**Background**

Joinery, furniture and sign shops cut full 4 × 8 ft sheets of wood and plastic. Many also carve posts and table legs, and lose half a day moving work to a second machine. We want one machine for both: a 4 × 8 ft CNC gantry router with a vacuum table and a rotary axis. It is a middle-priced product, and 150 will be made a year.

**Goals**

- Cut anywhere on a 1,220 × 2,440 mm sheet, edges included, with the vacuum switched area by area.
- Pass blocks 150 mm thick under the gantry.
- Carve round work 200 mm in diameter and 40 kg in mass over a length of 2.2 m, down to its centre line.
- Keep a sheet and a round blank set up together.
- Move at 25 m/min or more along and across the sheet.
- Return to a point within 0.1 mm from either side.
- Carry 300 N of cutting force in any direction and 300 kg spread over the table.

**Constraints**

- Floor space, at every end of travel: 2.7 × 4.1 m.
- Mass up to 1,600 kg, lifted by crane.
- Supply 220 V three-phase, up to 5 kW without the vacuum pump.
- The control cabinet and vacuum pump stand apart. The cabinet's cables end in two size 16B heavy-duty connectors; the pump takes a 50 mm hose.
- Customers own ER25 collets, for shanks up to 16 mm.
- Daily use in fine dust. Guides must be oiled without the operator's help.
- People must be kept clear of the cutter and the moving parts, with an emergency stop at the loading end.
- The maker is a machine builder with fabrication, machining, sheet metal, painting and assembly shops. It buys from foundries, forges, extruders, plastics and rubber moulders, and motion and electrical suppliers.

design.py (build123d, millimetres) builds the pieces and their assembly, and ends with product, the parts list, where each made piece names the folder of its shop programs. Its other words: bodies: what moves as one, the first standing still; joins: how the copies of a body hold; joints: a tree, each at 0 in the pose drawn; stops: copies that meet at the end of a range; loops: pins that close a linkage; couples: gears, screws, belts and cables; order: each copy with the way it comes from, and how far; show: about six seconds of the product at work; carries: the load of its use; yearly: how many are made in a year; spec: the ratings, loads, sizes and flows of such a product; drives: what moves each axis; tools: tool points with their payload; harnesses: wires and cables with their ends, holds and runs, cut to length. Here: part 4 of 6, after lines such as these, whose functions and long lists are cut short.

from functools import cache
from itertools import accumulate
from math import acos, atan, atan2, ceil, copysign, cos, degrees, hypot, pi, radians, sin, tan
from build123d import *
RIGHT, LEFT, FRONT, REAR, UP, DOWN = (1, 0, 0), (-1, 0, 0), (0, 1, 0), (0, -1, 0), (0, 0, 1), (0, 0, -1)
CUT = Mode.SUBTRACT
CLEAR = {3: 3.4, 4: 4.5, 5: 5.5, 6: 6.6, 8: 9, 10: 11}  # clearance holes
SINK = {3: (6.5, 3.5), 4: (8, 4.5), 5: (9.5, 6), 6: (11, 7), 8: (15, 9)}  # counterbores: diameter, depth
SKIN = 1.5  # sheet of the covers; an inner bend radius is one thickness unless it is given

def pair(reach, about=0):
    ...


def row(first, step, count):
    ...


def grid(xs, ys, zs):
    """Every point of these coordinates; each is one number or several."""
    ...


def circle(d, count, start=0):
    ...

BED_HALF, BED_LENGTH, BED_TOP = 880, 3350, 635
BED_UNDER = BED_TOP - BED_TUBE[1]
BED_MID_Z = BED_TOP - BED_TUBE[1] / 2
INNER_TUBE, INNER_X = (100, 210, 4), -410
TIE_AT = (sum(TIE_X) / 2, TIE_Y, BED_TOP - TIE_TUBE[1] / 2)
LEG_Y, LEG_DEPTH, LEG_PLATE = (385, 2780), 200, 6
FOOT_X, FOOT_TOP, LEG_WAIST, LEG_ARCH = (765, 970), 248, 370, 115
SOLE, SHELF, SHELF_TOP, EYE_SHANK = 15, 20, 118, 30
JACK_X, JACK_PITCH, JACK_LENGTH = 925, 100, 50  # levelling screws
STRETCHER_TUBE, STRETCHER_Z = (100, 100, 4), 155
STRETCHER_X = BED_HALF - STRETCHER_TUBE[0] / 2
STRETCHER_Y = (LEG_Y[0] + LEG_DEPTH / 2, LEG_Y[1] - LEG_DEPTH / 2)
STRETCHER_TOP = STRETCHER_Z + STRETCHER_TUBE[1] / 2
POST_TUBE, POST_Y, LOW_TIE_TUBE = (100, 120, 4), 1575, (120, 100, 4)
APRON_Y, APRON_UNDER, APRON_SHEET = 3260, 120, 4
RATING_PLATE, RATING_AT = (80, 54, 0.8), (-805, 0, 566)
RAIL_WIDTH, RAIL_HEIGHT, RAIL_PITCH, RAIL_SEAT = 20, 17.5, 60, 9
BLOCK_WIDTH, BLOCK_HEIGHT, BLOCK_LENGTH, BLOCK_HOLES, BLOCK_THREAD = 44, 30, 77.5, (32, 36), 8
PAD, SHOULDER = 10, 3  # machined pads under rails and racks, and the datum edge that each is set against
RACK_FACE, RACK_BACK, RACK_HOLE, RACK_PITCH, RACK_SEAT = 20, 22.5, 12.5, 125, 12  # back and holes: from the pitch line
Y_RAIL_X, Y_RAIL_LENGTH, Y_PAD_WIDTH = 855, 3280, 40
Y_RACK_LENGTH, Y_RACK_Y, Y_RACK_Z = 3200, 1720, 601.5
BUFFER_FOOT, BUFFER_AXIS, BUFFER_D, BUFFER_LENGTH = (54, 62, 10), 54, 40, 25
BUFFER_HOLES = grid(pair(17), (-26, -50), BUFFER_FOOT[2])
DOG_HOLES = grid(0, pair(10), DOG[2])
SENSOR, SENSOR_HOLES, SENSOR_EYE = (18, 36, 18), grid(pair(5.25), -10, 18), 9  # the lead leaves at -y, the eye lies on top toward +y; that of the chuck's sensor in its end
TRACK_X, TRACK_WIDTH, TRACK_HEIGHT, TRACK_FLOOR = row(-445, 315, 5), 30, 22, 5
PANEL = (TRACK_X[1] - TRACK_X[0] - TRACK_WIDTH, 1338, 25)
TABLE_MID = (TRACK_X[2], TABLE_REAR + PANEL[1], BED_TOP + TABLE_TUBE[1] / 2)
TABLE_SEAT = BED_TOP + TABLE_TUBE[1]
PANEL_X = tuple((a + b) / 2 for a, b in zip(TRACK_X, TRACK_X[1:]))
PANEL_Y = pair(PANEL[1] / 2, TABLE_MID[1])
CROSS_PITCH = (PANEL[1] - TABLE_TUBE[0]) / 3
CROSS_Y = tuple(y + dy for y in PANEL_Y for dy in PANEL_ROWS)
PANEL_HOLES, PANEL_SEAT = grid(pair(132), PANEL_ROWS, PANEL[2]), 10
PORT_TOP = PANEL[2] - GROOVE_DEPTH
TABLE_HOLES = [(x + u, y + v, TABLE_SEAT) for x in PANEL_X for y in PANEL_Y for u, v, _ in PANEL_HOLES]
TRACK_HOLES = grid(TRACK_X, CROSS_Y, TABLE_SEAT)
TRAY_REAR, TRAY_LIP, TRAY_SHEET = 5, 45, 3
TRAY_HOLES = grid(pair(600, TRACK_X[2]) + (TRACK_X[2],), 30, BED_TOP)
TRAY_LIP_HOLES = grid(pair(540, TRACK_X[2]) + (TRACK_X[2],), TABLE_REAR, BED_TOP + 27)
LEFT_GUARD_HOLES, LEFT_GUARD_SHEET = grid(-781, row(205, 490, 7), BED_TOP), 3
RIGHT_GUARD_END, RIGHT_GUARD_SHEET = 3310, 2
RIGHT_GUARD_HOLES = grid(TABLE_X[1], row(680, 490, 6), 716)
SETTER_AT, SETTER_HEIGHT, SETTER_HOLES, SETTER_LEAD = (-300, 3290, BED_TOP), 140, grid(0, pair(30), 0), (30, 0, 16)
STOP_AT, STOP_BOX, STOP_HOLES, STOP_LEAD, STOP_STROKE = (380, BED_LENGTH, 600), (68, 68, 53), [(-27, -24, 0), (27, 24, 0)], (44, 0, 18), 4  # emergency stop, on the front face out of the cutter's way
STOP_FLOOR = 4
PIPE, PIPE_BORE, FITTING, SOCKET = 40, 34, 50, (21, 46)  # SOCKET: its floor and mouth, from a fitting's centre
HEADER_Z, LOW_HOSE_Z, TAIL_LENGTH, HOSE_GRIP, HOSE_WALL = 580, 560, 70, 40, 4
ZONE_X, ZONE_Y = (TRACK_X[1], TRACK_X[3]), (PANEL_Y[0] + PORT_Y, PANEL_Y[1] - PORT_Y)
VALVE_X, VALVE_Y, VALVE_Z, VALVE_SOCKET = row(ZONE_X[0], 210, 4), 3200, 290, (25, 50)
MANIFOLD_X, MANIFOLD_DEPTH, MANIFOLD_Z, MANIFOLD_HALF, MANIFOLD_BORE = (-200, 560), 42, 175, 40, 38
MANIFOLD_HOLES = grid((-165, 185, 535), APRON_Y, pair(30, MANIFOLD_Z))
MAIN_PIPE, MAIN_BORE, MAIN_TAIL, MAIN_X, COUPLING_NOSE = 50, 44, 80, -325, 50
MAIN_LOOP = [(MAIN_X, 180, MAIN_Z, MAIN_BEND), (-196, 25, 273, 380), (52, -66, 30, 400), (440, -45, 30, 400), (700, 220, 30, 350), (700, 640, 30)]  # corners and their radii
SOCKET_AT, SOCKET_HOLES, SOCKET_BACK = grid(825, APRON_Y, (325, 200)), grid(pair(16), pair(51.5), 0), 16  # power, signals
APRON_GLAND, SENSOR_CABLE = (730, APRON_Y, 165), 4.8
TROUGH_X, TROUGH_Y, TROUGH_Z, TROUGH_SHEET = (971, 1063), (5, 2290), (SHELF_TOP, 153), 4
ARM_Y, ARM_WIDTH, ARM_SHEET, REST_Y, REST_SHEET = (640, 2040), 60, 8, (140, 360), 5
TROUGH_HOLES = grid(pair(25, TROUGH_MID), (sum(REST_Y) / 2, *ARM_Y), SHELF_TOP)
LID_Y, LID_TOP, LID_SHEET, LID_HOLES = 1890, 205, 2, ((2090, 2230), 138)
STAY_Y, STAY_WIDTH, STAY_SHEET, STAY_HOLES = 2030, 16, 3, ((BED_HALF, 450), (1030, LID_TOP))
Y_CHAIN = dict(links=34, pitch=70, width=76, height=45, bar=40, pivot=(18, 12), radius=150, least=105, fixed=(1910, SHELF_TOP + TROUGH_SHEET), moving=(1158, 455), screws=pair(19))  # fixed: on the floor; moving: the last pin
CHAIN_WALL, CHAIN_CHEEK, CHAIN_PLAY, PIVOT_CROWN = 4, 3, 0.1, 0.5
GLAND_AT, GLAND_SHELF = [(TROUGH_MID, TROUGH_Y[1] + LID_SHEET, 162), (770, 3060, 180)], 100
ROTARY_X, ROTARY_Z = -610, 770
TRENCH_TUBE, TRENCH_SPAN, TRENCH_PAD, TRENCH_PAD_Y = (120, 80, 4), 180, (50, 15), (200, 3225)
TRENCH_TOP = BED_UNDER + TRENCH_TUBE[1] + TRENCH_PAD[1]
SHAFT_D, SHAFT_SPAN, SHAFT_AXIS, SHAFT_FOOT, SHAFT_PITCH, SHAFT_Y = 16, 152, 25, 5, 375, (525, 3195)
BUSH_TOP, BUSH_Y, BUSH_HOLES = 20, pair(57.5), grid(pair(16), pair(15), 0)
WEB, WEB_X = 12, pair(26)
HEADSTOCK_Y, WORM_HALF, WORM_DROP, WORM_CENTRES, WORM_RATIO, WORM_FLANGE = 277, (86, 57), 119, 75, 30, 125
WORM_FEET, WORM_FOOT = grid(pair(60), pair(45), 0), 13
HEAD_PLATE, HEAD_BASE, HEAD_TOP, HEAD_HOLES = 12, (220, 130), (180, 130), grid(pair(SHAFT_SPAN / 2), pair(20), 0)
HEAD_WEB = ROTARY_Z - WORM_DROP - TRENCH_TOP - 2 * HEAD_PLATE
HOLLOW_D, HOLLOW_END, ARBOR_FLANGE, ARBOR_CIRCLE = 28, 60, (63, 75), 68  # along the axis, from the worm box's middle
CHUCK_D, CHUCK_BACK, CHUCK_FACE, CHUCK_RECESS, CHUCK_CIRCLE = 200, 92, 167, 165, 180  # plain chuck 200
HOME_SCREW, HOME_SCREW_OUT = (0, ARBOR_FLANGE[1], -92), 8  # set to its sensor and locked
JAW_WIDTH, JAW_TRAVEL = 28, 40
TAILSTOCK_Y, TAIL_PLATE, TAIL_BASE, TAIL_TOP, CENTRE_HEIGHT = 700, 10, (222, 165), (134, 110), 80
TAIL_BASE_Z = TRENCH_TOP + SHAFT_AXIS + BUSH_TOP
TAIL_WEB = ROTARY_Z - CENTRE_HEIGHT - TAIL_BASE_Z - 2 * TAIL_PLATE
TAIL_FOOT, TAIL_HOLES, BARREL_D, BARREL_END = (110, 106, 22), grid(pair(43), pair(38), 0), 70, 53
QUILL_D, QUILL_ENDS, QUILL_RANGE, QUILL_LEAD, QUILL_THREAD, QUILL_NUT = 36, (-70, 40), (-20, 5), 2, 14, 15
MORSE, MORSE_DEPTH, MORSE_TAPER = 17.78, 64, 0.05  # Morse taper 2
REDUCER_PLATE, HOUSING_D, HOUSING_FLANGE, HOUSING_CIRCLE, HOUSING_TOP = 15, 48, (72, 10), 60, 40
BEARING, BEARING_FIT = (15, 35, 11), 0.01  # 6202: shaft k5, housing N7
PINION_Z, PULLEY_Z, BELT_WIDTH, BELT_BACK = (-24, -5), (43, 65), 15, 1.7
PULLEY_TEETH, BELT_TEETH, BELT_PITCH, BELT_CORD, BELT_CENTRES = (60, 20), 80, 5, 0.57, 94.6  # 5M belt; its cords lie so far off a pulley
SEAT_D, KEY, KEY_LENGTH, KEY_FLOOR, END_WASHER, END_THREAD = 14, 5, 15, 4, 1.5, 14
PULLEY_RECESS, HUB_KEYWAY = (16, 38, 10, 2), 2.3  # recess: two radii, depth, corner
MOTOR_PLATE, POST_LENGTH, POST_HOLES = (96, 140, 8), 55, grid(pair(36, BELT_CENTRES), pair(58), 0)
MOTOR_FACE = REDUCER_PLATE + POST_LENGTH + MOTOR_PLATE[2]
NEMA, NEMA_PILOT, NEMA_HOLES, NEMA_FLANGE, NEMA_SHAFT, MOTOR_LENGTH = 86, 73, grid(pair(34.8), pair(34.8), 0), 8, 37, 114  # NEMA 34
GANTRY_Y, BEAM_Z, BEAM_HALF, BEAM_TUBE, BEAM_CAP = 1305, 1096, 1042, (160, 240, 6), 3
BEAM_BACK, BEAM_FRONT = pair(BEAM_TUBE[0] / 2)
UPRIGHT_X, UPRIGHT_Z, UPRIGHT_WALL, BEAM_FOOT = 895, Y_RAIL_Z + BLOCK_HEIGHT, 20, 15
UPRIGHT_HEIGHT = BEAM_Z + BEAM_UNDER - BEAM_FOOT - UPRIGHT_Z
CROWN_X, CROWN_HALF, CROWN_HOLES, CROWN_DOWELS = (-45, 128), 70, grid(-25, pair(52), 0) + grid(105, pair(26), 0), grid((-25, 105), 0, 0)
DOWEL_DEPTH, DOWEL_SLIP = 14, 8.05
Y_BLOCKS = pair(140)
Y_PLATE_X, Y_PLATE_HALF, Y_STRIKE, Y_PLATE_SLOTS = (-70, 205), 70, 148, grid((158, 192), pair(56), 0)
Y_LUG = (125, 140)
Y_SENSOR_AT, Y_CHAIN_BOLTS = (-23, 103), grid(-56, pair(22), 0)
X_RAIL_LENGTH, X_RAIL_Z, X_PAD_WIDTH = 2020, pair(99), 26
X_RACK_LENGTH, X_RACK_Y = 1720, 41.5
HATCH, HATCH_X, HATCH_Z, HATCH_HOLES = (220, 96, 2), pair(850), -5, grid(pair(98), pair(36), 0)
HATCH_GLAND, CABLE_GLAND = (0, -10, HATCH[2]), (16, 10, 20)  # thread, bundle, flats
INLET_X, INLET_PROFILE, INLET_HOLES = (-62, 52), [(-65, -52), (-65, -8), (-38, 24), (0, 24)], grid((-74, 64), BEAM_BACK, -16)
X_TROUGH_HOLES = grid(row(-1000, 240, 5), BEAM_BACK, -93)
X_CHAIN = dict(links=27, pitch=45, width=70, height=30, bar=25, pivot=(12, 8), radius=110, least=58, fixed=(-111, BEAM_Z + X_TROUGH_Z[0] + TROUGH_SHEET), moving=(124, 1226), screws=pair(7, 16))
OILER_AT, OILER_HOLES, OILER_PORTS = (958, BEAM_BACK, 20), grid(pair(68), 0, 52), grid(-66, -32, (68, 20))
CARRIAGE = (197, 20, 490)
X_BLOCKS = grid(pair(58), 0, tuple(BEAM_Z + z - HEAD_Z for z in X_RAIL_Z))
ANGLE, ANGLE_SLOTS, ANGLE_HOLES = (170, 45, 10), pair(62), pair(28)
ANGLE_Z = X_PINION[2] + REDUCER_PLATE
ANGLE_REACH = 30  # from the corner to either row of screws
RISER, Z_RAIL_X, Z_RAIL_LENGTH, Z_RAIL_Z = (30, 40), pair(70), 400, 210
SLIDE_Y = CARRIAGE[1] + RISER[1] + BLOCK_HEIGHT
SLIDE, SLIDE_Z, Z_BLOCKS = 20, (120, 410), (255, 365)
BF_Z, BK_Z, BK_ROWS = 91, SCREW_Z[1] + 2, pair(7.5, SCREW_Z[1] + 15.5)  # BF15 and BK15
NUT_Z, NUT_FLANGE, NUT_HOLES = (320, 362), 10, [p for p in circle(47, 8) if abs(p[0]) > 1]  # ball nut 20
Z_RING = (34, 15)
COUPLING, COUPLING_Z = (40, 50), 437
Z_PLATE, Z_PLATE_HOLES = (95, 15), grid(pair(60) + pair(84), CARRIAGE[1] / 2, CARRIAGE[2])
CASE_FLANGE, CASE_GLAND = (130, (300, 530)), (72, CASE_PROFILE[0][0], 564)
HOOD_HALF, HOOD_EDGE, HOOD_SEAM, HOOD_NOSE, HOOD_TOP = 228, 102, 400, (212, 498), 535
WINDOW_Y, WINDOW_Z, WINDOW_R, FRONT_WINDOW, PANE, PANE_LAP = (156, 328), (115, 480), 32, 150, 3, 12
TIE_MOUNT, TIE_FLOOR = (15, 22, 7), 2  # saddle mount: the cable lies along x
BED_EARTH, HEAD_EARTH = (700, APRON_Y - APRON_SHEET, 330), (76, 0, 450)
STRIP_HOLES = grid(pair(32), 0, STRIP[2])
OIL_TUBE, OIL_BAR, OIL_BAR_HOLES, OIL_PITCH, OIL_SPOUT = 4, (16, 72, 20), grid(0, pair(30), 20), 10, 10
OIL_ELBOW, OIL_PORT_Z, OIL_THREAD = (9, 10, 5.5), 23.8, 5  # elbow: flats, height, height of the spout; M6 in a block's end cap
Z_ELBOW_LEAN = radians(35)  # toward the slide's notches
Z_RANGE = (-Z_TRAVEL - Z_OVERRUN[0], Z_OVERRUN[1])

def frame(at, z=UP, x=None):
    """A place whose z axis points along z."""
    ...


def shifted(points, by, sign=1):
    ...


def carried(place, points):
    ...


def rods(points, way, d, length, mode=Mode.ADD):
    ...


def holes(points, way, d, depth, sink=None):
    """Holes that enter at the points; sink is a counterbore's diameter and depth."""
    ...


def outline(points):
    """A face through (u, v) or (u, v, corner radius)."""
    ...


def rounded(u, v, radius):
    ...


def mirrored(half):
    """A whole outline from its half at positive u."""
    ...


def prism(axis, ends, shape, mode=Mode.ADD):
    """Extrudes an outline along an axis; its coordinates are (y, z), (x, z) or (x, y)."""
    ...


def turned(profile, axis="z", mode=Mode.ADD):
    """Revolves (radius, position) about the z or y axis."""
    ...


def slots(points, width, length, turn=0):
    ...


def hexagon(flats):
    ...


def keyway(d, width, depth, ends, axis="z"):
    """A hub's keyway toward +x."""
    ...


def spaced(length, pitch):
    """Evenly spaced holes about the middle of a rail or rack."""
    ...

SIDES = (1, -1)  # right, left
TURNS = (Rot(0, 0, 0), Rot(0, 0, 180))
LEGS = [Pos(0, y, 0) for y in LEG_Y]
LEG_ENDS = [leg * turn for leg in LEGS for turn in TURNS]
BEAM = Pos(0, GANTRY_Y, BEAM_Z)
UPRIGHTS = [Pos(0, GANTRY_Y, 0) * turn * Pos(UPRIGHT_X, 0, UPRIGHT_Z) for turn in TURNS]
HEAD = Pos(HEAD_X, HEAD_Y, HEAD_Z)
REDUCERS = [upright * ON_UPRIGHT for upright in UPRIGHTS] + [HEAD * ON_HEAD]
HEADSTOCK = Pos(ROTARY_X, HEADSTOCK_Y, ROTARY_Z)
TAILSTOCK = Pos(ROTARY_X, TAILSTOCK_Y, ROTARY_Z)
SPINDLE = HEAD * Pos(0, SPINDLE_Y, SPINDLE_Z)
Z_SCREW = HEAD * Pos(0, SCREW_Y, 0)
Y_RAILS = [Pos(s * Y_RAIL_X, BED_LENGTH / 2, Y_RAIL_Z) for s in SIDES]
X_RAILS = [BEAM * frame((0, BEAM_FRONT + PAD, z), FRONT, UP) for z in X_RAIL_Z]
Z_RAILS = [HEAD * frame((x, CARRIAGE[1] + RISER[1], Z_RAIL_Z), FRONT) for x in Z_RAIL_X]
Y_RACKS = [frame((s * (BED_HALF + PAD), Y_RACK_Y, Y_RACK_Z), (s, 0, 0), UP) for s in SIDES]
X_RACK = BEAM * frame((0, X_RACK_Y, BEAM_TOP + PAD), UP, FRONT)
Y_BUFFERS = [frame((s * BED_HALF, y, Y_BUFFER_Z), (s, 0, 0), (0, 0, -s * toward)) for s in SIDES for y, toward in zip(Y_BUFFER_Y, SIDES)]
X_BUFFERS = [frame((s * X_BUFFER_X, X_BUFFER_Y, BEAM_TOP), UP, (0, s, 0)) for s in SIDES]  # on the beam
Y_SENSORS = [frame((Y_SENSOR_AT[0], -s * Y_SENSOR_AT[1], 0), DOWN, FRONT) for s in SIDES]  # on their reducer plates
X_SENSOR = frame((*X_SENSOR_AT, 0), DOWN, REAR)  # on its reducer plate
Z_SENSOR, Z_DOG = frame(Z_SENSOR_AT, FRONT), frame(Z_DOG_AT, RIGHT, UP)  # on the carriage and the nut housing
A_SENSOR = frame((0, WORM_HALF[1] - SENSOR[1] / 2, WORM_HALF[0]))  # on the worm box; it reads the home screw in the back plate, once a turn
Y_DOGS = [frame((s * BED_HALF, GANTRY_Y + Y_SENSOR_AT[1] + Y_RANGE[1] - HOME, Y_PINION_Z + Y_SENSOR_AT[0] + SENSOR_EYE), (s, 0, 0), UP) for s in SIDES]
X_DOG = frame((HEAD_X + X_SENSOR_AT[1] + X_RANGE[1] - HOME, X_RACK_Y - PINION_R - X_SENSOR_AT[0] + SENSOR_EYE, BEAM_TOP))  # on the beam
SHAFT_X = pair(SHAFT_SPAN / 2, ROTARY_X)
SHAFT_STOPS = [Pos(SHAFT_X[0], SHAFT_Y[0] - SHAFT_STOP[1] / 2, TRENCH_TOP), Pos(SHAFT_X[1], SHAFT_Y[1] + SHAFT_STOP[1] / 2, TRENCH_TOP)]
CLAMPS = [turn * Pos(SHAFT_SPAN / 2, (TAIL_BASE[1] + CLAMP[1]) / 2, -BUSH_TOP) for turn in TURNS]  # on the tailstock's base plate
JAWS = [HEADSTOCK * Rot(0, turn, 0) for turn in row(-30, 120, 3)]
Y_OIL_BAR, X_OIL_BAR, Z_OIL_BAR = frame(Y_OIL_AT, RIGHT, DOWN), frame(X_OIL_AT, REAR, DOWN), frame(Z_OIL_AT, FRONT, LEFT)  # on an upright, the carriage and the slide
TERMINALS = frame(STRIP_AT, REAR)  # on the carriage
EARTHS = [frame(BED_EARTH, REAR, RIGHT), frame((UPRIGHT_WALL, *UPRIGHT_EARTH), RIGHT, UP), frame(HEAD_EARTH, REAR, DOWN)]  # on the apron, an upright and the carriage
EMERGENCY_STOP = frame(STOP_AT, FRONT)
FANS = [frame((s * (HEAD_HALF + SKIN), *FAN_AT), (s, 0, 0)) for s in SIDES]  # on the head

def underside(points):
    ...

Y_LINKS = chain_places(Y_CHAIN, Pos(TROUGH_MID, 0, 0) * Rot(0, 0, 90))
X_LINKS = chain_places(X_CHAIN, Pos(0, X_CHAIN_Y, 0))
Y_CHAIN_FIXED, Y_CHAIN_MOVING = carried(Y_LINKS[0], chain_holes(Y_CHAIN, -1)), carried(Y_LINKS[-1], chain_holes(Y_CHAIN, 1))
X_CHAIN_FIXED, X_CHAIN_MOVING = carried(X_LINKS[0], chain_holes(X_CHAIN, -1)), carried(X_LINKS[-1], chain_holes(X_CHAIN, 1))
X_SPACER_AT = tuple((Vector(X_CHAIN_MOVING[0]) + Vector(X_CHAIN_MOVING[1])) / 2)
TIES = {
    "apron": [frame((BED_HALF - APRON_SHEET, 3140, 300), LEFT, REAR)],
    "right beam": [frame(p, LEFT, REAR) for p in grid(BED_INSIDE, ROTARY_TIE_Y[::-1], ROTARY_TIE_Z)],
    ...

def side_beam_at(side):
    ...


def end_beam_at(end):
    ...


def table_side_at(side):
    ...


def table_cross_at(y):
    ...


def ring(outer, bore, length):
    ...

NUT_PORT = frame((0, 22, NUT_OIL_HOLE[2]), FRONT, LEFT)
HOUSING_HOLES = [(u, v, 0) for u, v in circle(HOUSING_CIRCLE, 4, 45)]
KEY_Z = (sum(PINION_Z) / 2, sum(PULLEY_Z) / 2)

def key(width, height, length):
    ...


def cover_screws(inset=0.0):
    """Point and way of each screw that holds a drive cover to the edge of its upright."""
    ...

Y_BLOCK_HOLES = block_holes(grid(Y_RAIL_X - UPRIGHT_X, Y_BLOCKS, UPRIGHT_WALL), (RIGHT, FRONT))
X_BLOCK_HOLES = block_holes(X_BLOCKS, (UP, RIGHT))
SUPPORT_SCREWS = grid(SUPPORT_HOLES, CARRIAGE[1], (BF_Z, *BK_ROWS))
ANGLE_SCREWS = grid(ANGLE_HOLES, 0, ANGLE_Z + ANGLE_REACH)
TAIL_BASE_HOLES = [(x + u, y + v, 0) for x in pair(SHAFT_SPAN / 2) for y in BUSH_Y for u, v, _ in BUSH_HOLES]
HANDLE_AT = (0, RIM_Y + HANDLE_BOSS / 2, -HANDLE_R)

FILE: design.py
def make_live_centre():
    """y = 0 at the mouth of the Morse taper."""
    with BuildPart() as part:
        turned([(0, MORSE_DEPTH), ((MORSE - MORSE_TAPER * MORSE_DEPTH) / 2, MORSE_DEPTH), ((MORSE + MORSE_TAPER * 3) / 2, -3), (18, -3), (20, -5), (20, -22), (17, -25), (9, -25), (9, -27), (0, -27 - 9 / tan(pi / 6))], "y")
    return part.part


WORM_HOLES = shifted(WORM_FEET, (0, 0, WORM_FOOT - WORM_DROP))
WORM_D, WORM_LENGTH, WHEEL_FACE = 28, 165, 24
WORM_WHEEL = WORM_CENTRES - WORM_D / 2 - 0.5
WORM_MOTOR = frame((WORM_FLANGE, 0, -WORM_CENTRES), RIGHT)
A_SENSOR_TAPS = carried(A_SENSOR, underside(SENSOR_HOLES))


def make_worm_box_case():
    """Worm box 075 with a NEMA 34 input; the origin is the middle of its hollow shaft."""
    (w, d), z = WORM_HALF, -WORM_CENTRES
    with BuildPart() as part:
        prism("y", pair(d), rounded(pair(w), (-WORM_DROP, w), 8))
        for s in SIDES:
            prism("y", (s * d, s * (d - 14)), rounded(pair(w - 12), (24 - WORM_DROP, w - 12), 8), CUT)
            rods([(0, s * (d - 14), 0)], (0, s, 0), 136, 14)
            rods([(0, s * d, 0)], (0, s, 0), 95, HOLLOW_END - d)
            with Locations(*[Rot(0, turn, 0) * Pos(w, s * (d - 8), 0) for turn in row(45, 90, 4)]):  # ribs from the bearing boss to the corners
                Box(44, 12, 6)
            holes([(0, s * HOLLOW_END, 0)], (0, -s, 0), 72, 3)
            holes([(u, s * d, v) for u, v in circle(115, 8, 22.5)], (0, -s, 0), 8, 14)
            prism("x", (s * w, s * (w - 8)), rounded(pair(d - 20), (-24, w - 14), 5), CUT)
            with Locations(*grid(s * (w - 5), row(-24, 12, 5), 24)):
                Box(6, 3, 96)
        prism("z", (w - 8, w), rounded(pair(w - 20), (20 - d, d - 34), 5), CUT)
        rods([(-w - 4, 0, z)], RIGHT, 66, WORM_FLANGE + w - 6)
        prism("x", (WORM_FLANGE - 12, WORM_FLANGE), rounded(pair(NEMA / 2), pair(NEMA / 2, z), 5))
        holes([(0, -HOLLOW_END, 0)], FRONT, 45.1, 2 * HOLLOW_END)
        holes([(0, -WHEEL_FACE / 2 - 1, 0)], FRONT, 2 * WORM_WHEEL + 1, WHEEL_FACE + 2)
        holes([(WORM_FLANGE, 0, z)], LEFT, WORM_D + 0.1, WORM_LENGTH, (NEMA_PILOT + 0.1, 3))
        holes(carried(WORM_MOTOR, NEMA_HOLES), LEFT, 6, 12)
        for x, y, floor in WORM_HOLES:  # a niche over each foot
            prism("y", (copysign(d, y), copysign(34, y)), rounded(pair(20, x), (floor, floor + 40), 3), CUT)
        holes(WORM_HOLES, DOWN, CLEAR[10], WORM_FOOT)
        holes(A_SENSOR_TAPS, DOWN, 3, 9)
    return part.part


def make_worm_box_output():
    """Hollow shaft and wheel; the teeth are left out"""
    with BuildPart() as part:
        half = [(HOLLOW_D / 2, HOLLOW_END), (22.5, HOLLOW_END), (22.5, WHEEL_FACE / 2), (WORM_WHEEL, WHEEL_FACE / 2)]
        turned(half + [(r, -y) for r, y in half[::-1]], "y")
        keyway(HOLLOW_D, 8, 3.3, pair(HOLLOW_END), "y")
    return part.part


def make_worm_box_input():
    """The worm's keyed sleeve, about the motor's face."""
    with BuildPart() as part:
        rods([(0, 0, -4)], DOWN, WORM_D, WORM_LENGTH - 4.1)
        holes([(0, 0, -4)], DOWN, SEAT_D, NEMA_SHAFT - 4)
        keyway(SEAT_D, KEY, HUB_KEYWAY, (-4, -NEMA_SHAFT))
    return part.part


ARBOR_HOLES = [(u, ARBOR_FLANGE[1], v) for u, v in circle(ARBOR_CIRCLE, 4, 45)]
CHUCK_TAPS = [(u, CHUCK_BACK, v) for u, v in circle(CHUCK_CIRCLE, 3, 90)]
ARBOR_KEY, ARBOR_KEY_FLOOR, ARBOR_PILOT, ARBOR_THREAD = (8, 7, 80), 10, 40, 28


def make_chuck_arbor():
    r, (back, front) = HOLLOW_D / 2 - 0.01, ARBOR_FLANGE
    end, pilot = 0.5 - HOLLOW_END, ARBOR_PILOT / 2 - 0.01
    with BuildPart() as part:
        turned([(0, end), (r - 1, end), (r, end + 1), (r, HOLLOW_END), (21, HOLLOW_END), (21, back), (45, back), (45, front), (pilot, front), (pilot, front + 5), (0, front + 5)], "y")
        prism("x", (ARBOR_KEY_FLOOR, HOLLOW_D), slots([(0, 0)], ARBOR_KEY[0], ARBOR_KEY[2]), CUT)
        holes(ARBOR_HOLES, REAR, 8, front - back)
        holes([(0, end, 0)], FRONT, 10, ARBOR_THREAD)
    return part.part


def make_arbor_key():
    return key(*ARBOR_KEY)


def make_arbor_washer():
    return ring(44, 10.5, 4)


def make_back_plate():
    back, spigot, r = ARBOR_FLANGE[1], CHUCK_RECESS / 2 - 0.01, CHUCK_D / 2
    with BuildPart() as part:
        turned([(ARBOR_PILOT / 2, back), (r - 1, back), (r, back + 1), (r, CHUCK_BACK), (spigot, CHUCK_BACK), (spigot, CHUCK_BACK + 4), (ARBOR_PILOT / 2, CHUCK_BACK + 4)], "y")
        holes([(u, CHUCK_BACK + 4, v) for u, _, v in ARBOR_HOLES], REAR, CLEAR[8], CHUCK_BACK + 4 - back, (SINK[8][0], 11))
        holes(CHUCK_TAPS, REAR, CLEAR[10], CHUCK_BACK - back)
        holes([HOME_SCREW], FRONT, 8, CHUCK_BACK - back)
    return part.part


def jaw_section(play=0.0):
    """(y, z) of a jaw's foot: the chuck's two tongues run in its grooves."""
    w, y = JAW_WIDTH / 2 + play, CHUCK_FACE
    half = [(w, y - 24 - play), (w, y - 16 + play), (w - 5, y - 16 + play), (w - 5, y - 8 - play), (w, y - 8 - play), (w, y + 1)]
    return [p[::-1] for p in mirrored(half)]


def make_chuck_body():
    r = CHUCK_D / 2
    with BuildPart() as part:
        turned([(32.5, CHUCK_BACK + 5), (CHUCK_RECESS / 2, CHUCK_BACK + 5), (CHUCK_RECESS / 2, CHUCK_BACK), (r, CHUCK_BACK), (r, CHUCK_FACE - 2), (r - 2, CHUCK_FACE), (32.5, CHUCK_FACE)], "y")
        for jaw in JAWS:
            turn = HEADSTOCK.inverse() * jaw
            plane = Plane(turn * Plane.YZ.location)
            extrude(plane * outline(jaw_section(0.04)), r, dir=plane.z_dir, mode=CUT)
            with Locations(turn * Pos(-r, CHUCK_BACK + 32, 0)):  # a pinion's key socket
                Box(30, 12, 12, mode=CUT)
                Cylinder(13, 5, rotation=(0, 90, 0), mode=CUT)
        holes(CHUCK_TAPS, FRONT, 10, 18)
    return part.part


def make_chuck_jaw():
    """Stepped inside jaw along +x."""
    y, tip, heel = CHUCK_FACE, 6, 92
    with BuildPart() as part:
        prism("x", (tip, heel), jaw_section())
        prism("z", pair(JAW_WIDTH / 2), [(tip, y + 1), (heel, y + 1), (heel, y + 12), (66, y + 12), (66, y + 25), (40, y + 25), (40, y + 38), (tip, y + 38)])
        for s in SIDES:
            prism("y", (y - 25, y + 39), [(tip, s * 2), (tip + 9, s * JAW_WIDTH / 2), (tip, s * JAW_WIDTH / 2)], CUT)
        with Locations(*grid(tip, row(y + 8, 7, 4), 0), *grid(40, pair(2.5, y + 31.5), 0), *grid(66, pair(2.5, y + 18.5), 0)):  # serrations
            Box(1.2, 1.2, JAW_WIDTH, rotation=(0, 0, 45), mode=CUT)
    return part.part


def make_lifting_eye():
    with BuildPart() as part:
        turned([(0, -EYE_SHANK), (10, -EYE_SHANK), (10, 0), (20, 0), (20, 8), (12, 15), (0, 15)])
        with Locations(frame((0, 0, 36.5), FRONT)):
            Torus(28, 8)
    return part.part


# ================================================================ screws and nuts
SOCKET_HEADS = {3: (5.5, 2.5), 4: (7, 3), 5: (8.5, 4), 6: (10, 5), 8: (13, 6), 10: (16, 8)}  # head, key
BUTTON_HEADS = {4: (7.6, 2.2, 2.5), 5: (9.5, 2.75, 3), 6: (10.5, 3.3, 4)}  # head, height, key
NUTS = {4: (7, 3.2), 5: (8, 4.7), 6: (10, 5.2), 8: (13, 6.8), 16: (24, 14.8)}  # flats, height
HEXAGON_HEADS, LOCKING_COLLAR = {10: (16, 6.4), 16: (24, 10)}, (12.2, 9.2)  # flats, height; of ISO 7040 M8: diameter, top
WASHERS = {6: (12, 6.4, 1.6), 8: (16, 8.4, 1.6)}
SPRING_WASHER = (9.2, 5.1, 1.2)  # DIN 127 for M5, pressed flat


def make_spring_washer():
    return ring(*SPRING_WASHER)


@cache
def make_standard(name):
    """A screw, nut or washer by its name, such as ISO4762 M5x16."""
    kind, size = name.split(" M")
    d, _, length = size.partition("x")
    d, length = int(d), int(length or 0)
    if kind == "ISO7089":
        return ring(*WASHERS[d])
    shank = [(0, -length), (0.38 * d, -length), (d / 2, 0.12 * d - length), (d / 2, 0)]
    with BuildPart() as part:
        if kind in ("ISO4032", "ISO7040"):
            prism("z", (0, NUTS[d][1]), hexagon(NUTS[d][0]))
            if kind == "ISO7040":
                rods([(0, 0, 0)], UP, *LOCKING_COLLAR)
            holes([(0, 0, 0)], UP, d, 2 * d)
        elif kind == "ISO4017":
            turned(shank + [(0, 0)])
            prism("z", (0, HEXAGON_HEADS[d][1]), hexagon(HEXAGON_HEADS[d][0]))
        else:
            if kind == "ISO4762":
                (head, flats), top = SOCKET_HEADS[d], d
                turned(shank + [(head / 2, 0), (head / 2, 0.9 * d), (0.45 * head, d), (0, d)])
            elif kind == "ISO7380":
                head, top, flats = BUTTON_HEADS[d]
                turned(shank + [(head / 2, 0), (head / 2, 0.15 * top), (0.4 * head, 0.6 * top), (0.22 * head, top), (0, top)])
            elif kind == "ISO10642":
                top, flats = 0, 2.5
                turned(shank[:-1] + [(d / 2, -0.62 * d), (1.12 * d, 0), (0, 0)])
            else:
                top, flats = 0, d / 2
                turned(shank + [(0, 0)])
            prism("z", (top - 0.4 * d, top), hexagon(flats), CUT)
    return part.part


# ================================================================ where the copies stand
HERE = Location()


def at(points, place=HERE):
    return [place * Pos(*p) for p in points]


def on(places, *inner):
    return [place * k for place in places for k in inner]


def driven(points, way, lift=0.0, place=HERE):
    """Screws that point along way, their heads bearing so far before the points."""
    return [place * frame(Vector(p) - Vector(way) * lift, -Vector(way)) for p in points]


def pivots(chain, links):
    return on(links[1:], *[frame((0, s * chain["width"] / 2, 0), (0, s, 0)) for s in SIDES])


PORTS = [Pos(x, y, TABLE_SEAT) for y in ZONE_Y for x in PANEL_X]
ZONES = [Pos(x, y, HEADER_Z) for y in ZONE_Y for x in ZONE_X]
VALVES = at(grid(VALVE_X, VALVE_Y, VALVE_Z))
HOSE_START = SOCKET[0] + TAIL_LENGTH - HOSE_GRIP
VALVE_HOSE = Pos(0, 0, VALVE_SOCKET[0] + TAIL_LENGTH - HOSE_GRIP)
MAIN_PORT = frame((MANIFOLD_X[0] + MAIN_TAIL - HOSE_GRIP - 10, VALVE_Y, MANIFOLD_Z), LEFT)
PUMP_END = frame(MAIN_LOOP[-1], FRONT, UP)
GLANDS = [frame(GLAND_AT[0], FRONT), frame(GLAND_AT[1], DOWN)]
SOCKETS = [frame(p, FRONT) for p in SOCKET_AT]
HATCHES = [BEAM * frame((x, BEAM_BACK, HATCH_Z), REAR) for x in HATCH_X]
OILER = BEAM * Pos(*OILER_AT)
BUFFER_BRACKETS = Y_BUFFERS + on([BEAM], *X_BUFFERS)
SENSORS = [REDUCERS[0] * Y_SENSORS[0], REDUCERS[1] * Y_SENSORS[1], REDUCERS[2] * X_SENSOR, HEAD * Z_SENSOR, HEADSTOCK * A_SENSOR]
DOGS = Y_DOGS + [BEAM * X_DOG, HEAD * Z_DOG]
OIL_BARS = on(UPRIGHTS, Y_OIL_BAR) + on([HEAD], X_OIL_BAR, Z_OIL_BAR)
OIL_ELBOWS = (on(UPRIGHTS, *[frame((Y_RAIL_X - UPRIGHT_X, y + s * BLOCK_LENGTH / 2, OIL_PORT_Z - BLOCK_HEIGHT), (0, s, 0)) for y, s in zip(Y_BLOCKS, SIDES)])
              + [HEAD * frame((x + copysign(BLOCK_LENGTH / 2, x), OIL_PORT_Z - BLOCK_HEIGHT, z), (copysign(1, x), 0, 0), UP) for x, _, z in X_BLOCKS]
              + [HEAD * frame((x, SLIDE_Y + OIL_PORT_Z - BLOCK_HEIGHT, z + s * BLOCK_LENGTH / 2), (0, 0, s), (copysign(cos(Z_ELBOW_LEAN), x), sin(Z_ELBOW_LEAN), 0))
                 for x in Z_RAIL_X for z, s in zip(Z_BLOCKS, SIDES)]
              + [Z_SCREW * NUT_PORT])
THIN_TIES = {**{name: TIES[name] for name in ("apron", "right beam", "tray tie", "rear beam", "front beam", "trough")},
             "bracket": on(UPRIGHTS[:1], *TIES["bracket"]), "x trough": on([BEAM], *TIES["x trough"])}
DEEP_TIES = {"upright": on(UPRIGHTS[:1], *TIES["upright"]) + on(UPRIGHTS[1:], TIES["upright"][1]), "sole": on(UPRIGHTS, *TIES["sole"]),
             "y plate": [upright * place for upright, place in zip(UPRIGHTS, TIES["y plate"])],
             **{name: on([HEAD], *TIES[name]) for name in ("spacer", "x plate", "carriage", "z plate", "slide")}}
TIE_CARRIERS = [name for name, places in (THIN_TIES | DEEP_TIES).items() for _ in places]
EARTH_POINTS = [place * earth for place, earth in zip((HERE, UPRIGHTS[0], HEAD), EARTHS)]
CABLE_GLANDS = [HATCHES[1] * Pos(*HATCH_GLAND), frame(APRON_GLAND, FRONT)]
Z_MOTOR = Z_SCREW * Pos(0, 0, CARRIAGE[2] + Z_PLATE[1])
QUARTER = Rot(0, 0, 90)  # turns a motor's case so that its lead leaves the other way
AXIS_MOTORS = on(REDUCERS, Pos(BELT_CENTRES, 0, MOTOR_FACE)) + [HEADSTOCK * WORM_MOTOR]
SHAFT_ENDS = driven([(0, 0, PINION_Z[0])], UP, END_WASHER) + driven([(0, 0, PULLEY_Z[1])], DOWN, END_WASHER)
HEAD_PEDESTAL = Pos(ROTARY_X, HEADSTOCK_Y, TRENCH_TOP)
TAIL_PEDESTAL = Pos(ROTARY_X, TAILSTOCK_Y, TAIL_BASE_Z)
BUSHES = at(grid(pair(SHAFT_SPAN / 2), BUSH_Y, -BUSH_TOP), TAIL_PEDESTAL)
ANGLE_AT = HEAD * Pos(0, 0, ANGLE_Z)
WINDOW_MID = (sum(WINDOW_Y) / 2, sum(WINDOW_Z) / 2)
JACKS = on(LEG_ENDS, *at(grid(JACK_X, pair(JACK_PITCH / 2), 0)))

PLACES = {
    # bed
    "Leg cheek": on(LEGS, *at(grid(0, pair((LEG_DEPTH - LEG_PLATE) / 2), 0))),
    "Leg top": on(LEGS, Pos(0, 0, BED_UNDER - LEG_PLATE)),
    "Leg arch": on(LEGS, Pos(0, 0, LEG_ARCH)),
    "Leg outer web": on(LEG_ENDS, Pos(BED_HALF - LEG_PLATE / 2, 0, SOLE)),
    "Leg inner web": on(LEG_ENDS, Pos(FOOT_X[0] + LEG_PLATE / 2, 0, SOLE)),
    "Leg sole": on(LEG_ENDS, Pos(sum(FOOT_X) / 2, 0, 0)),
    "Leg shelf": on(LEG_ENDS, Pos((BED_HALF + FOOT_X[1]) / 2, 0, SHELF_TOP - SHELF)),
    "Stretcher": at([(s * STRETCHER_X, sum(STRETCHER_Y) / 2, STRETCHER_Z) for s in SIDES]),
    "Post": at([(s * STRETCHER_X, POST_Y, (STRETCHER_TOP + BED_UNDER) / 2) for s in SIDES]),
    "Low tie": at([(0, POST_Y, STRETCHER_TOP - STRETCHER_TUBE[1] + LOW_TIE_TUBE[1] / 2)]),
    "Right beam": at([side_beam_at(1)]),
    "Left beam": at([side_beam_at(-1)]),
    "Rear beam": at([end_beam_at(-1)]),
    "Front beam": at([end_beam_at(1)]),
    "Inner beam": at([(INNER_X, BED_LENGTH / 2, BED_MID_Z)]),
    "Tray tie": at([TIE_AT]),
    "Trench tube": at(grid(pair(TRENCH_SPAN / 2, ROTARY_X), BED_LENGTH / 2, BED_UNDER + TRENCH_TUBE[1] / 2)),
    "Trench pad": at(grid(SHAFT_X, 0, TRENCH_TOP - TRENCH_PAD[1])),
    "Y rail pad": on(Y_RAILS, Pos(0, 0, -PAD)),
    "Y rack pad": on(Y_RACKS, Pos(RACK_HOLE, 0, -PAD)),
    "Table right tube": at([table_side_at(1)]),

    "Table left tube": at([table_side_at(-1)]),
    "Table end tube": [Pos(*table_cross_at(y)) * turn for y, turn in zip((CROSS_Y[0], CROSS_Y[-1]), TURNS)],
    "Table cross tube": at([table_cross_at(y) for y in CROSS_Y[1:-1]]),
    "Table spine": at([table_cross_at(y + dy) for y in PANEL_Y for dy in row(-CROSS_PITCH, CROSS_PITCH, 3)]),
    "Apron": [HERE],
    "Gland shelf": [HERE],
    "Trough arm": at(grid(0, ARM_Y, 0)),
    "Trough rest": [HERE],
    "Rating plate": [frame(RATING_AT, REAR)],
    "Lifting eye": [Pos(*(place * Pos((BED_HALF + FOOT_X[1]) / 2, 0, SHELF_TOP)).position) * Rot(0, 0, 35) for place in LEG_ENDS],
    "Y rail": Y_RAILS,
    "Y rack": Y_RACKS,
    "Buffer bracket": BUFFER_BRACKETS,
    "Buffer": on(BUFFER_BRACKETS, frame((0, 0, BUFFER_AXIS), FRONT)),
    "Sensor dog": DOGS,
    "Sensor": SENSORS[:-1],
    "Chuck sensor": SENSORS[-1:],
    # table and vacuum
    "Table panel": [Pos(x, y, TABLE_SEAT) * turn for y, turn in zip(PANEL_Y, TURNS) for x in PANEL_X],
    "T track": at(grid(TRACK_X, TABLE_MID[1], TABLE_SEAT)),
    "Tray": [Pos(0, 0, BED_TOP)],
    "Left guard": [HERE],
    "Right guard": [HERE],
    "Tool setter": at([SETTER_AT]),
    "Stop box": [EMERGENCY_STOP],
    "Stop button": [EMERGENCY_STOP * Pos(0, 0, STOP_BOX[2])],
    "Port": PORTS,
    "Port plug": on(PORTS, Pos(0, 0, PORT_TOP)),
    "Elbow": on(ZONES, *[turn * Pos(PANEL_X[0] - ZONE_X[0], 0, 0) for turn in TURNS]),
    "Header pipe": on(ZONES, *[frame(Vector(way) * SOCKET[0], way) for way in (LEFT, RIGHT)]),
    "Tee": ZONES,
    "Hose tail": on(ZONES, frame((0, SOCKET[0], 0), FRONT)) + on(VALVES, Pos(0, 0, VALVE_SOCKET[0])) + on(VALVES, Pos(0, 0, -VALVE_SOCKET[0] - TAIL_LENGTH)),
    "Manifold": [Pos(0, VALVE_Y, MANIFOLD_Z)],
    "Main tail": [MAIN_PORT],
    "Valve body": VALVES,
    "Valve lever": VALVES,
    "Front zone hose": on(VALVES[::3], VALVE_HOSE),
    "Rear left hose": [VALVES[1] * VALVE_HOSE],
    "Rear right hose": [VALVES[2] * VALVE_HOSE],
    "Main hose": [HERE],
    "Hose clip": on(ZONES, frame((0, HOSE_START + 15, 0), FRONT)) + on(VALVES, VALVE_HOSE * Pos(0, 0, 15)),
    "Main clip": [MAIN_PORT * Pos(0, 0, MAIN_TAIL - HOSE_GRIP + 14), PUMP_END * Pos(0, 0, -15)],
    "Pump coupling": [PUMP_END],
    # cable ways
    "Trough": [HERE],
    "Trough end": [HERE],
    "Trough lid": [HERE],
    "Trough stay": [Pos(0, STAY_Y, 0)],
    "Y chain foot": Y_LINKS[:1],
    "Y chain link": Y_LINKS[1:-1],
    "Y chain head": Y_LINKS[-1:],
    "Y chain pivot": pivots(Y_CHAIN, Y_LINKS),
    "X chain foot": X_LINKS[:1],
    "X chain link": X_LINKS[1:-1],
    "X chain head": X_LINKS[-1:],
    "X chain pivot": pivots(X_CHAIN, X_LINKS),
    "Conduit gland": GLANDS,
    "Gland nut": on(GLANDS, frame((0, 0, -LID_SHEET), DOWN)),
    "Floor conduit": [HERE],
    "Socket": SOCKETS,
    # gantry
    "Ball block": on(UPRIGHTS, *at(grid(Y_RAIL_X - UPRIGHT_X, Y_BLOCKS, -BLOCK_HEIGHT)))
    + [HEAD * frame((x, -BLOCK_HEIGHT, z), FRONT, UP) for x, _, z in X_BLOCKS] + [HEAD * frame(p, FRONT) for p in grid(Z_RAIL_X, SLIDE_Y - BLOCK_HEIGHT, Z_BLOCKS)],
    "Upright": UPRIGHTS,
    "Dowel": on(UPRIGHTS, *at(shifted(CROWN_DOWELS, (0, 0, UPRIGHT_HEIGHT - DOWEL_DEPTH)))),
    "Gantry beam": [BEAM],
    "Beam cap": on([BEAM], *[turn * Pos(BEAM_HALF - BEAM_CAP, 0, 0) for turn in TURNS]),
    "Beam foot": on(UPRIGHTS, Pos(0, 0, UPRIGHT_HEIGHT)),
    "X rail pad": on(X_RAILS, Pos(0, 0, -PAD)),
    "X rack pad": [X_RACK * Pos(RACK_HOLE, 0, -PAD)],
    "X rail": X_RAILS,
    "X rack": [X_RACK],
    "Left hatch": HATCHES[:1],
    "Right hatch": HATCHES[1:],
    "Cable gland": CABLE_GLANDS,
    "Cable gland nut": [place * frame((0, 0, -sheet), DOWN) for place, sheet in zip(CABLE_GLANDS, (HATCH[2], APRON_SHEET))],
    "Inlet roof": [BEAM * Pos(0, BEAM_BACK, 0)],
    "Inlet right cheek": [BEAM * Pos(0, BEAM_BACK, 0)],
    "Inlet left cheek": [BEAM * Pos(0, BEAM_BACK, 0)],
    "X trough": [BEAM],
    "Y chain bracket": UPRIGHTS[:1],
    "Drive cover": UPRIGHTS,
    "Cover right cheek": UPRIGHTS,
    "Cover left cheek": UPRIGHTS,
    "Pulley box": UPRIGHTS,
    "Oiler head": [OILER],
    "Oiler tank": [OILER],
    "Oiler cap": [OILER],
    "Oiler keypad": [OILER],
    "Right oil bar": OIL_BARS[:1],
    "Left oil bar": OIL_BARS[1:2],
    "Head oil bar": OIL_BARS[2:],
    "Oil elbow": OIL_ELBOWS,
    "Tie mount": sum((THIN_TIES | DEEP_TIES).values(), []),
    "Terminal strip": [HEAD * TERMINALS],
    # reducers: right Y, left Y, X
    "Y reducer plate": REDUCERS[:2],
    "X reducer plate": REDUCERS[2:],
    "Bearing housing": REDUCERS,
    "Bearing outer": on(REDUCERS, HERE, Pos(0, 0, HOUSING_TOP - BEARING[2])),
    "Bearing inner": on(REDUCERS, HERE, Pos(0, 0, HOUSING_TOP - BEARING[2])),
    "Bearing spacer": on(REDUCERS, Pos(0, 0, BEARING[2])),
    "Pinion shaft": REDUCERS,
    "Shaft key": on(REDUCERS, *at(grid(KEY_FLOOR, 0, KEY_Z))),
    "Y pinion": REDUCERS[:2],
    "X pinion": REDUCERS[2:],
    "Large pulley": REDUCERS,
    "End washer": on(REDUCERS, Pos(0, 0, PINION_Z[0] - END_WASHER), Pos(0, 0, PULLEY_Z[1])),
    "Lock washer": on(REDUCERS, *SHAFT_ENDS),
    "Motor post": on(REDUCERS, *at(shifted(POST_HOLES, (0, 0, REDUCER_PLATE)))),
    "Motor plate": on(REDUCERS, Pos(BELT_CENTRES, 0, REDUCER_PLATE + POST_LENGTH)),
    "Motor case": [motor * turn for motor, turn in zip(AXIS_MOTORS, (QUARTER, QUARTER.inverse(), HERE, HERE))],
    "Motor shaft": AXIS_MOTORS,
    "Motor pulley": on(REDUCERS, Pos(BELT_CENTRES, 0, 0)),
    "Belt": REDUCERS,
    # head
    "Carriage": [HEAD],
    "Reducer angle": [ANGLE_AT],
    "X chain spacer": at([X_SPACER_AT]),
    "Rail riser": on(Z_RAILS, Pos(0, 0, -RISER[1])),
    "Z rail": Z_RAILS,
    "Z motor plate": [HEAD * Pos(0, 0, CARRIAGE[2])],
    "Z end plate": [HEAD],
    "Fixed support": [Z_SCREW],
    "Tail support": [Z_SCREW],
    "Ball screw": [Z_SCREW],
    "Ball nut": [Z_SCREW],
    "Screw locknut": [Z_SCREW * Pos(0, 0, BK_Z + 27.05)],
    "Z stop ring": on([Z_SCREW], Pos(0, 0, NUT_Z[1] + NUT_FLANGE + Z_RANGE[1]), Pos(0, 0, NUT_Z[0] + Z_RANGE[0] - Z_RING[1])),
    "Coupling": [Z_SCREW * Pos(0, 0, COUPLING_Z)],
    "Z motor case": [Z_MOTOR * QUARTER],
    "Z motor shaft": [Z_MOTOR],
    "Nut housing": [Z_SCREW],
    "Z slide": [HEAD],
    "Spindle plate": [HEAD],
    "Spindle case": [SPINDLE],
    "Spindle nose": [SPINDLE],
    "Spindle shaft": [SPINDLE],
    "Collet": [SPINDLE],
    "Collet nut": [SPINDLE],
    "Cutter": [SPINDLE],
    "Motor cover roof": [HEAD],
    "Motor cover right": [HEAD],
    "Motor cover left": [HEAD],
    "Fan": on(on([HEAD], *FANS), frame((0, 0, -SKIN), DOWN)),
    "Fan guard": on([HEAD], *FANS),
    "Head gland": [HEAD * frame(CASE_GLAND, FRONT)],
    "Head gland nut": [HEAD * frame(CASE_GLAND, FRONT) * frame((0, 0, -SKIN), DOWN)],
    "Head conduit": [HEAD],
    "Hood right": [HEAD],
    "Hood left": [HEAD],
    "Hood front": [HEAD],
    "Hood top": [HEAD],
    "Side window": [HEAD * frame((s * (HOOD_HALF - SKIN), *WINDOW_MID), (-s, 0, 0)) for s in SIDES],
    "Front window": [HEAD * frame((0, HOOD_NOSE[1] - SKIN, WINDOW_MID[1]), REAR)],
    # rotary axis
    "Trench shaft": at(grid(SHAFT_X, 0, TRENCH_TOP)),
    "Shaft stop": SHAFT_STOPS,
    "Head base plate": [HEAD_PEDESTAL],
    "Head web": at(grid(WEB_X, 0, HEAD_PLATE), HEAD_PEDESTAL),
    "Head top plate": [HEAD_PEDESTAL * Pos(0, 0, HEAD_PLATE + HEAD_WEB)],
    "Worm box case": [HEADSTOCK],
    "Worm box output": [HEADSTOCK],
    "Worm box input": [HEADSTOCK * WORM_MOTOR],
    "Chuck arbor": [HEADSTOCK],
    "Arbor key": [HEADSTOCK * Pos(ARBOR_KEY_FLOOR, 0, 0) * Rot(90, 0, 0)],
    "Arbor washer": [HEADSTOCK * frame((0, -HOLLOW_END, 0), REAR)],
    "Back plate": [HEADSTOCK],
    "Chuck body": [HEADSTOCK],
    "Chuck jaw": JAWS,
    "Open bush": BUSHES,
    "Spring washer": at(shifted(TAIL_BASE_HOLES, (0, 0, TAIL_PLATE)), TAIL_PEDESTAL),
    "Tail base plate": [TAIL_PEDESTAL],
    "Tail web": at(grid(WEB_X, 0, TAIL_PLATE), TAIL_PEDESTAL),
    "Tail top plate": [TAIL_PEDESTAL * Pos(0, 0, TAIL_PLATE + TAIL_WEB)],
    "Shaft clamp": on([TAIL_PEDESTAL], *CLAMPS),
    "Tailstock body": [TAILSTOCK],
    "Oil nipple": [TAILSTOCK * Pos(0, 0, BARREL_D / 2)],
    "Quill": [TAILSTOCK],
    "Live centre": [TAILSTOCK * Pos(0, QUILL_ENDS[0], 0)],
    "Quill screw": [TAILSTOCK],
    "Tailstock cap": [TAILSTOCK],
    "Handwheel": [TAILSTOCK],
    "Wheel handle": [TAILSTOCK * Pos(*HANDLE_AT)],
}


def rail_screws(rails, length):
    return on(rails, *driven(grid(0, spaced(length, RAIL_PITCH), RAIL_SEAT), DOWN))


def rack_screws(racks, length):
    return on(racks, *driven(grid(RACK_HOLE, spaced(length, RACK_PITCH), RACK_SEAT), DOWN))


def sunk(d, thickness=0):
    """How far before a face a screw's head bears, in a counterbored plate."""
    return thickness - SINK[d][1]


PLATE_BOLTS = shifted(Y_PLATE_SLOTS, (0, 0, REDUCER_PLATE))
POST_BOLTS = shifted(POST_HOLES, (0, 0, MOTOR_FACE))
ANGLE_BOLTS = grid(ANGLE_SLOTS, -ANGLE_REACH, ANGLE[2])
STAY_BOLTS = [(x, STAY_Y, z) for x, z in STAY_HOLES]
WASHER = WASHERS[8][2]

FASTENERS = {
    "Jack screw": ("ISO4017 M16x50", on(JACKS, Pos(0, 0, JACK_LENGTH))),
    "Jack nut": ("ISO4032 M16", on(JACKS, Pos(0, 0, SOLE))),
    "Y rail screw": ("ISO4762 M5x16", rail_screws(Y_RAILS, Y_RAIL_LENGTH)),
    "Y rack screw": ("ISO4762 M6x20", rack_screws(Y_RACKS, Y_RACK_LENGTH)),
    "Bracket screw": ("ISO4762 M5x16", on(BUFFER_BRACKETS, *driven(BUFFER_HOLES, DOWN))),
    "Dog screw": ("ISO4762 M4x16", on(DOGS, *driven(DOG_HOLES, DOWN, sunk(4)))),
    "Sensor screw": ("ISO4762 M3x20", on(SENSORS, *driven(SENSOR_HOLES, DOWN, sunk(3)))),
    "Panel screw": ("ISO4762 M4x20", driven(TABLE_HOLES, DOWN, PANEL[2] - PANEL_SEAT)),
    "Track screw": ("ISO10642 M4x10", driven(TRACK_HOLES, DOWN, TRACK_FLOOR)),
    "Tray screw": ("ISO7380 M4x8", driven(TRAY_HOLES, DOWN, TRAY_SHEET) + driven(TRAY_LIP_HOLES, FRONT, TRAY_SHEET)),
    "Guard screw": ("ISO7380 M5x8", driven(LEFT_GUARD_HOLES, DOWN, LEFT_GUARD_SHEET)),
    "Right guard screw": ("ISO7380 M4x8", driven(RIGHT_GUARD_HOLES, LEFT, RIGHT_GUARD_SHEET)),
    "Setter screw": ("ISO4762 M5x16", driven(shifted(SETTER_HOLES, SETTER_AT), DOWN, 8)),
    "Stop box screw": ("ISO4762 M4x10", on([EMERGENCY_STOP], *driven(STOP_HOLES, DOWN, STOP_FLOOR))),
    "Manifold screw": ("ISO7380 M6x16", driven(MANIFOLD_HOLES, REAR)),
    "Socket screw": ("ISO7380 M4x8", on(SOCKETS, *driven(SOCKET_HOLES, DOWN, 4))),
    "Trough screw": ("ISO10642 M4x8", driven(TROUGH_HOLES, DOWN, TROUGH_SHEET)),
    "Lid screw": ("ISO7380 M4x6", driven(grid(TROUGH_X[0], *LID_HOLES), RIGHT, LID_SHEET) + driven(grid(TROUGH_X[1], *LID_HOLES), LEFT, LID_SHEET)),
    "Stay screw": ("ISO7380 M5x10", driven(STAY_BOLTS[:1], LEFT, STAY_SHEET) + driven(STAY_BOLTS[1:], DOWN, STAY_SHEET)),
    "Stay nut": ("ISO4032 M5", driven(STAY_BOLTS[1:], UP, LID_SHEET)),
    "Chain screw": ("ISO7380 M4x8", driven(Y_CHAIN_FIXED, DOWN, CHAIN_WALL) + driven(Y_CHAIN_MOVING, UP, CHAIN_WALL) + driven(X_CHAIN_FIXED, DOWN, CHAIN_WALL)),
    "Chain head screw": ("ISO7380 M4x25", driven(X_CHAIN_MOVING, UP, CHAIN_WALL)),
    "Y block screw": ("ISO4762 M5x25", on(UPRIGHTS, *driven(Y_BLOCK_HOLES, DOWN))),
    "Beam bolt": ("ISO4762 M10x30", on(UPRIGHTS, *driven(shifted(CROWN_HOLES, (0, 0, UPRIGHT_HEIGHT)), UP, UPRIGHT_WALL))),
    "X rail screw": ("ISO4762 M5x16", rail_screws(X_RAILS, X_RAIL_LENGTH)),
    "X rack screw": ("ISO4762 M6x20", rack_screws([X_RACK], X_RACK_LENGTH)),
    "Hatch screw": ("ISO7380 M5x8", on(HATCHES, *driven(HATCH_HOLES, DOWN, HATCH[2]))),
    "Inlet screw": ("ISO7380 M5x8", driven(INLET_HOLES, FRONT, SKIN, BEAM)),
    "X trough screw": ("ISO7380 M5x10", driven(X_TROUGH_HOLES, FRONT, TROUGH_SHEET, BEAM)),
    "Oiler screw": ("ISO4762 M5x12", driven(OILER_HOLES, FRONT, 6, OILER)),
    "Oil bar screw": ("ISO4762 M4x30", on(OIL_BARS, *driven(OIL_BAR_HOLES, DOWN))),
    "Tie screw": ("ISO7380 M4x6", on(sum(THIN_TIES.values(), []), Pos(0, 0, TIE_FLOOR))),
    "Long tie screw": ("ISO7380 M4x10", on(sum(DEEP_TIES.values(), []), Pos(0, 0, TIE_FLOOR))),
    "Strip screw": ("ISO4762 M4x25", driven(STRIP_HOLES, DOWN, 0, HEAD * TERMINALS)),
    "Earth screw": ("ISO4762 M6x10", EARTH_POINTS),
    "Earth nut": ("ISO4032 M6", driven([BED_EARTH], REAR, APRON_SHEET)),
    "Chain bracket screw": ("ISO4762 M6x16", driven(Y_CHAIN_BOLTS, UP, CHAIN_WALL, REDUCERS[0])),
    "Plate washer": ("ISO7089 M8", on(REDUCERS[:2], *at(PLATE_BOLTS)) + at(ANGLE_BOLTS, ANGLE_AT)),
    "Plate bolt": ("ISO4762 M8x30", on(REDUCERS[:2], *driven(PLATE_BOLTS, DOWN, WASHER))),
    "Mesh screw": ("ISO4762 M6x40", on(UPRIGHTS, *driven([(UPRIGHT_WALL + REDUCER_PLATE / 2, 0, Y_LUG[1])], DOWN))),
    "Mesh nut": ("ISO4032 M6", on(REDUCERS[:2], frame((Y_PLATE_X[1], 0, REDUCER_PLATE / 2), RIGHT))),
    "Cover screw": ("ISO7380 M5x10", on(UPRIGHTS, *[frame(point, -way) for point, way in cover_screws()])),
    "Housing screw": ("ISO4762 M6x20", on(REDUCERS, *driven(HOUSING_HOLES, DOWN, REDUCER_PLATE + HOUSING_FLANGE[1]))),
    "End screw": ("ISO4762 M5x12", on(PLACES["Lock washer"], Pos(0, 0, SPRING_WASHER[2]))),
    "Post washer": ("ISO7089 M6", on(REDUCERS, *at(POST_BOLTS))),
    "Post screw": ("ISO4762 M6x75", on(REDUCERS, *driven(POST_BOLTS, DOWN, WASHER))),
    "Motor screw": ("ISO4762 M6x16", on(AXIS_MOTORS + [Z_MOTOR], *driven(NEMA_HOLES, DOWN, NEMA_FLANGE))),
    "Pulley set screw": ("ISO4026 M4x6", on(REDUCERS, *driven([(BELT_CENTRES - SEAT_D / 2, 0, KEY_Z[1])], RIGHT, 6))),
    "X block screw": ("ISO4762 M5x20", driven(X_BLOCK_HOLES, REAR, sunk(5, CARRIAGE[1]), HEAD)),
    "Angle screw": ("ISO4762 M8x25", driven(ANGLE_SCREWS, FRONT, ANGLE[2], HEAD) + driven(ANGLE_BOLTS, DOWN, WASHER, ANGLE_AT)),
    "Z rail screw": ("ISO4762 M5x60", rail_screws(Z_RAILS, Z_RAIL_LENGTH)),
    "Support screw": ("ISO4762 M6x45", driven(SUPPORT_SCREWS, REAR, sunk(6, 38), HEAD)),
    "Z plate screw": ("ISO4762 M6x30", driven(Z_PLATE_HOLES, DOWN, Z_PLATE[1], HEAD)),
